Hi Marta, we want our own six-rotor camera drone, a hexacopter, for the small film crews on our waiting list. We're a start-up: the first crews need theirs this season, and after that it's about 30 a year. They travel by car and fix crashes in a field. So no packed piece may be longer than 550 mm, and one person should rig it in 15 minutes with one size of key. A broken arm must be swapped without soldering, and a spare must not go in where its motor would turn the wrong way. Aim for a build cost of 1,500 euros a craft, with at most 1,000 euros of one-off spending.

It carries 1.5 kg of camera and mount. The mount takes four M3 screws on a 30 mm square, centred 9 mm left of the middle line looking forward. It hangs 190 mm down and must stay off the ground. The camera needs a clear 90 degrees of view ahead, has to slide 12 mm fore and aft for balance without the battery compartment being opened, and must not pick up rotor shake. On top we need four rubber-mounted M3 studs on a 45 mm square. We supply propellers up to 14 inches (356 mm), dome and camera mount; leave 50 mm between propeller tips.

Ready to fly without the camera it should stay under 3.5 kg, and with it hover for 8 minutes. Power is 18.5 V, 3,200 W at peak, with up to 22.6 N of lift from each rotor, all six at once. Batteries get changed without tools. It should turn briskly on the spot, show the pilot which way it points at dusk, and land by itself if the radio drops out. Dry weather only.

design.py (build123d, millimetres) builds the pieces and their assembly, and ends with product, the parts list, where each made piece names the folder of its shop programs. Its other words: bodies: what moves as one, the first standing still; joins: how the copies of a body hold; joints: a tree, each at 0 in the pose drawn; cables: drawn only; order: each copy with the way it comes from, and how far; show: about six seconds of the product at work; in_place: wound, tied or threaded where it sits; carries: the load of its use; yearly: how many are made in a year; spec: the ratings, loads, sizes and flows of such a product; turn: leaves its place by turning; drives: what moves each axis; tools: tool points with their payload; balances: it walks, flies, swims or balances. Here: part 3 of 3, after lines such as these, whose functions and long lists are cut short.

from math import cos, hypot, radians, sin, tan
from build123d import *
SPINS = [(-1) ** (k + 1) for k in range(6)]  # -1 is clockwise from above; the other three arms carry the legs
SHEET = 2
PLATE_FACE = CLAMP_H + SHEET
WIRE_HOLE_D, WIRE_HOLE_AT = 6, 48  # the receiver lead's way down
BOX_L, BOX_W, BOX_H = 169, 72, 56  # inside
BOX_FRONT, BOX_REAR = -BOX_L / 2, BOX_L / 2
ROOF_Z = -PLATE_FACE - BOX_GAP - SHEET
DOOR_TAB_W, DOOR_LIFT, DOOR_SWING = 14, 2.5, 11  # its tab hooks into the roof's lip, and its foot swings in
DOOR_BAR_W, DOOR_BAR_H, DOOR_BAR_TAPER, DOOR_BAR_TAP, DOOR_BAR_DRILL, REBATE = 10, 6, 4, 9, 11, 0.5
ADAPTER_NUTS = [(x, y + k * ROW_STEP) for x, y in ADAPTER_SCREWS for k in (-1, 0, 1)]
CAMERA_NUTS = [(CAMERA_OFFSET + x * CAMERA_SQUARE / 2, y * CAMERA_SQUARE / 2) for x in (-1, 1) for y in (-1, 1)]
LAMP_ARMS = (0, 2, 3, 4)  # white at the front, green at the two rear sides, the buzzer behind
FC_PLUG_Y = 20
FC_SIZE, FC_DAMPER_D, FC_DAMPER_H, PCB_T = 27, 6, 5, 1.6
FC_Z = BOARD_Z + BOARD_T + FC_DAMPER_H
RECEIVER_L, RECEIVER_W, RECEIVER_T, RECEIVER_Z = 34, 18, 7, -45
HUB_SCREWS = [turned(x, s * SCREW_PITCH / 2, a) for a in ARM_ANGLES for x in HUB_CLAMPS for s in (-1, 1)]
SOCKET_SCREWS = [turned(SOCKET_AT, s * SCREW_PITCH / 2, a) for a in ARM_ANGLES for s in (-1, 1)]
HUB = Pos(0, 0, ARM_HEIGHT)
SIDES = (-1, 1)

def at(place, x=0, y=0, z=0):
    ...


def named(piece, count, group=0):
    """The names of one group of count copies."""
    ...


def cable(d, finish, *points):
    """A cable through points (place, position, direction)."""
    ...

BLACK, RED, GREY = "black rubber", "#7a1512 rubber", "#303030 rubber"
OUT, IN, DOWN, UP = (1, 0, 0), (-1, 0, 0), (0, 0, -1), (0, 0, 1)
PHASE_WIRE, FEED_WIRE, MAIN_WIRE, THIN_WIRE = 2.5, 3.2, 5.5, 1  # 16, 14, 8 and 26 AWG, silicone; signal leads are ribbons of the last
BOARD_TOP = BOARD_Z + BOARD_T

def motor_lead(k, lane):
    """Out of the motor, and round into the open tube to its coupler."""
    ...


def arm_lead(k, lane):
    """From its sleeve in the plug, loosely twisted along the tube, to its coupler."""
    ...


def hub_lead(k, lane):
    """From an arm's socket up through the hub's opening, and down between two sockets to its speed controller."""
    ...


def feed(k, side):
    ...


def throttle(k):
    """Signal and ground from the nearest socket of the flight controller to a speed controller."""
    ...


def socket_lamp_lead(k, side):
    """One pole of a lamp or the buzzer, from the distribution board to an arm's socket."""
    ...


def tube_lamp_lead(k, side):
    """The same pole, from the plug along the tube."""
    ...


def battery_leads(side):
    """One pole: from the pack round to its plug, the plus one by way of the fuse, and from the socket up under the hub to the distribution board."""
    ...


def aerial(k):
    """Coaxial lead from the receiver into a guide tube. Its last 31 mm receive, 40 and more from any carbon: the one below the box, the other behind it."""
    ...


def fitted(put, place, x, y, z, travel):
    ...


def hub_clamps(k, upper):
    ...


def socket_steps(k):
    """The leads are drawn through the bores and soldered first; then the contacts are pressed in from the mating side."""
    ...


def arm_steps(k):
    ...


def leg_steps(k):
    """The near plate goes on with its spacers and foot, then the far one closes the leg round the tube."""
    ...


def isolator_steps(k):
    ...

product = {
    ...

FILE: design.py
    # Main rail: the pack, 18.5 V, 43 A in a hover and 173 A peak, by 8 AWG leads, a 200 A fuse and the QS8 connector to the distribution board.
    #   The fuse carries the peak, and opens on a dead short. As on all such craft, the motors' feeds have no fuses of their own.
    # Motors: the board feeds six 40 A speed controllers by 14 AWG pairs, 29 A peak each; each drives its motor by three 16 AWG leads
    #   through the arm's 3.5 mm contacts and the couplers in its tip. There are no brakes or encoders: the controllers read the windings' voltage.
    # 5 V rail: a fused step-down converter on the distribution board, 3 A, about 0.8 A drawn. It feeds the flight controller (four-core
    #   lead: 5 V, ground, pack voltage, buzzer), the receiver through it, and the lamps and buzzer through the arms' 2 mm contacts.
    #   The three clockwise sockets each have 15 ohm in series, which runs any of the 1 W lamps at 125 mA and 0.4 W, some 55 K over the air
    #   without a heat sink. The three leg arms' sockets all have the buzzer's output.
    # Signals: receiver to flight controller, and from there one lead to each speed controller. The sensors are on the flight controller.
    # The pack, like all of its kind, has no protection board, and the speed controllers never cut back on their own. The flight controller watches
    #   its voltage, averaged over 5 s: at 3.5 V a cell it warns by the buzzer and on the pilot's transmitter, and at 3.3 V it lands.
    # Loss of signal: the flight controller levels the craft, lets it down at 1.5 m/s by the barometer, and disarms on the ground.
    # Stop: disarming by radio stops the motors; pulling the battery plug cuts everything.
    "cables": [
        *[lead(k, lane) for lead in (motor_lead, arm_lead, hub_lead) for k in range(6) for lane in range(3)],
        *[feed(k, side) for k in range(6) for side in SIDES],
        *[throttle(k) for k in range(6)],
        *[socket_lamp_lead(k, side) for k in range(6) for side in SIDES],
        *[tube_lamp_lead(k, side) for k in LAMP_ARMS for side in SIDES],
        *[run for side in SIDES for run in battery_leads(side)],
        cable(THIN_WIRE, GREY, (HUB, (0, FC_PLUG_Y, BOARD_TOP + 2), UP), (HUB, (0, FC_PLUG_Y, FC_Z - 1.5), UP), (HUB, (0, FC_PLUG_Y - 4.5, FC_Z + 3), (0, -1, 0)), (HUB, (0, FC_SIZE / 2, FC_Z + 3), (0, -1, 0))),
        cable(THIN_WIRE, GREY, (HUB, (FC_SIZE / 2, 3, FC_Z + 3), OUT), (HUB, (38, 4.5, -1), OUT), (HUB, (WIRE_HOLE_AT - 1.5, 4.5, -5.5), (1, 0, -2)), (HUB, (WIRE_HOLE_AT, 0.6, -PLATE_FACE + 1), (0, -0.3, -1)),
              (HUB, (BOX_W / 2 + SHEET + RECEIVER_T / 2, 0, RECEIVER_Z + RECEIVER_W / 2), DOWN)),
        *[aerial(k) for k in range(2)],
    ],
    "order": [
        {"put": ["Bottom plate-1"]},
        fitted(named("Press nut", len(HUB_SCREWS)), HUB, *DOWN, 5),
        fitted(["Lead grommet-1", "Signal grommet-1"], HUB, *UP, 6),
        fitted(named("Controller post", 12) + named("Board spacer", 4), HUB, *UP, 5),
        {"group": "board", "steps": [{"put": ["Distribution board-1"]}, fitted(named("Board damper", 4), HUB, *UP, 10), fitted(named("Stack screw", 4), HUB, *DOWN, 8)]},
        fitted(["@board"], HUB, *UP, 15),
        fitted(named("Post screw", 12) + named("Board screw", 4), HUB, *DOWN, 12),
        fitted(["Flight controller-1"], HUB, *UP, 10),
        fitted(named("Board nut", 8), HUB, *UP, 6),
        {"put": named("Cable tie", 2), "in_place": "tied"},  # round the battery leads
        {"group": "box", "steps": [
            {"put": ["Box floor-1"]},
            fitted(named("Adapter nut", len(ADAPTER_NUTS)), HUB, *UP, 5),
            fitted(named("Battery pad", 2), HUB, *UP, 10),
            fitted(named("Floor tape", 2), HUB, *UP, 10),
            fitted(["Box side-1"], HUB, -1, 0, 0, 10),
            fitted(["Box rear-1"], HUB, 1, 0, 0, 85),
            {"group": "roof", "steps": [{"put": ["Box roof-1"]}, fitted(named("Roof pad", 2), HUB, *DOWN, 10), fitted(named("Roof tape", 2), HUB, *DOWN, 10)]},
            fitted(["@roof"], HUB, 1, 0, 0, 85),
            fitted(["Box side-2"], HUB, 1, 0, 0, 10),
            fitted(["Receiver-1", "Aerial holder-1"], HUB, 1, 0, 0, 10),
            fitted(["Battery socket-1"], HUB, *DOWN, 15),
            fitted(named("Socket screw", 2), HUB, *DOWN, 12),
            fitted(named("Socket nut", 2), HUB, *UP, 10),
            fitted(named("Box spacer", 4), HUB, *UP, 10)]},
        fitted(["@box"], HUB, *DOWN, 20),
        fitted(named("Box screw", 4), HUB, *DOWN, 80),
        fitted(named("Box nut", 4), HUB, *UP, 15),
        fitted(named("Speed controller", 6), HUB, *UP, 20),
        fitted(named("Controller screw", 12), HUB, *UP, 15),
        *[step for k in range(6) for step in socket_steps(k)],
        *[fitted([half for k in range(6) for half in hub_clamps(k, upper)], HUB, *UP, 30) for upper in (0, 1)],
        {"group": "top", "steps": [{"put": ["Top plate-1"]}, fitted(named("White post", 6) + named("Top damper", 4) + named("Damper stud", 4), HUB, *UP, 10),
                                   fitted(named("Top screw", 6) + named("Damper screw", 4), HUB, *DOWN, 10)]},
        fitted(["@top"], HUB, *UP, 15),
        # Hub and socket screws are started before the arms go in, and tightened after, so that each socket settles on its plug; only the tightening is listed
        *[step for k in range(6) for step in arm_steps(k)],
        fitted(named("Hub screw", len(HUB_SCREWS)), HUB, *UP, 32),
        fitted(named("Arm socket screw", len(SOCKET_SCREWS)), HUB, *UP, 12),
        *[step for k in range(3) for step in leg_steps(k)],
        {"group": "stage", "steps": [
            {"put": ["Adapter plate-1"]},
            *[step for k in range(4) for step in isolator_steps(k)],
            fitted(named("Bar screw", 8, 0), HUB, *UP, 10),
            {"group": "camera seat", "steps": [{"put": ["Camera plate-1"]}, fitted(named("Camera nut", len(CAMERA_NUTS)), HUB, *UP, 5)]},
            fitted(["@camera seat"], HUB, *DOWN, 10),
            fitted(named("Bar screw", 8, 1), HUB, *DOWN, 10)]},
        fitted(["@stage"], HUB, *DOWN, 10),
        fitted(named("Adapter washer", 4), HUB, *DOWN, 30),
        fitted(named("Adapter screw", 4), HUB, *DOWN, 30),
        {"group": "pack", "steps": [{"put": ["Battery-1"]}, fitted(["Pull tab-1"], HUB, *UP, 10)]},
        fitted(["@pack", "Main fuse-1"], HUB, 0, -1, 0, 240),
        {"group": "door", "steps": [{"put": ["Box door-1"]}, fitted(["Door bar-1", *named("Door pad", 2)], HUB, 0, 1, 0, 5)]},
        {**fitted(["@door"], HUB * Rot(-DOOR_SWING, 0, 0), *DOWN, 20), "turn": {"at": at(HUB, 0, BOX_FRONT - REBATE + DOOR_BAR_W, ROOF_Z + SHEET), "axis": [1, 0, 0], "angle": -DOOR_SWING}},
        *[fitted([f"Thumb screw-{n}"], HUB, side, 0, 0, 10) for n, side in ((1, -1), (2, 1))],
        fitted(["Battery plug-1"], HUB, 0, 1, 0, 18),
    ],
    "show": [
        {"light": True, "seconds": 0.5},
        *[{"move": {f"rotor {k + 1}": spin * turns[k % 2] * 360 for k, spin in enumerate(SPINS)}, "seconds": 1.5, "steady": True} for turns in ((0.5, 0.5), (2, 2), (5, 4), (7, 7))],
    ],
    "carries": [{"on": ["Camera plate-1"], "newtons": 15}],
    "spec": {"grams": 3160, "volts": 18.5, "watts": 3200, "loads": [{"on": plate, "newtons": 22.6, "way": [0, 0, 1]} for plate in named("Motor plate", 6)]},
}
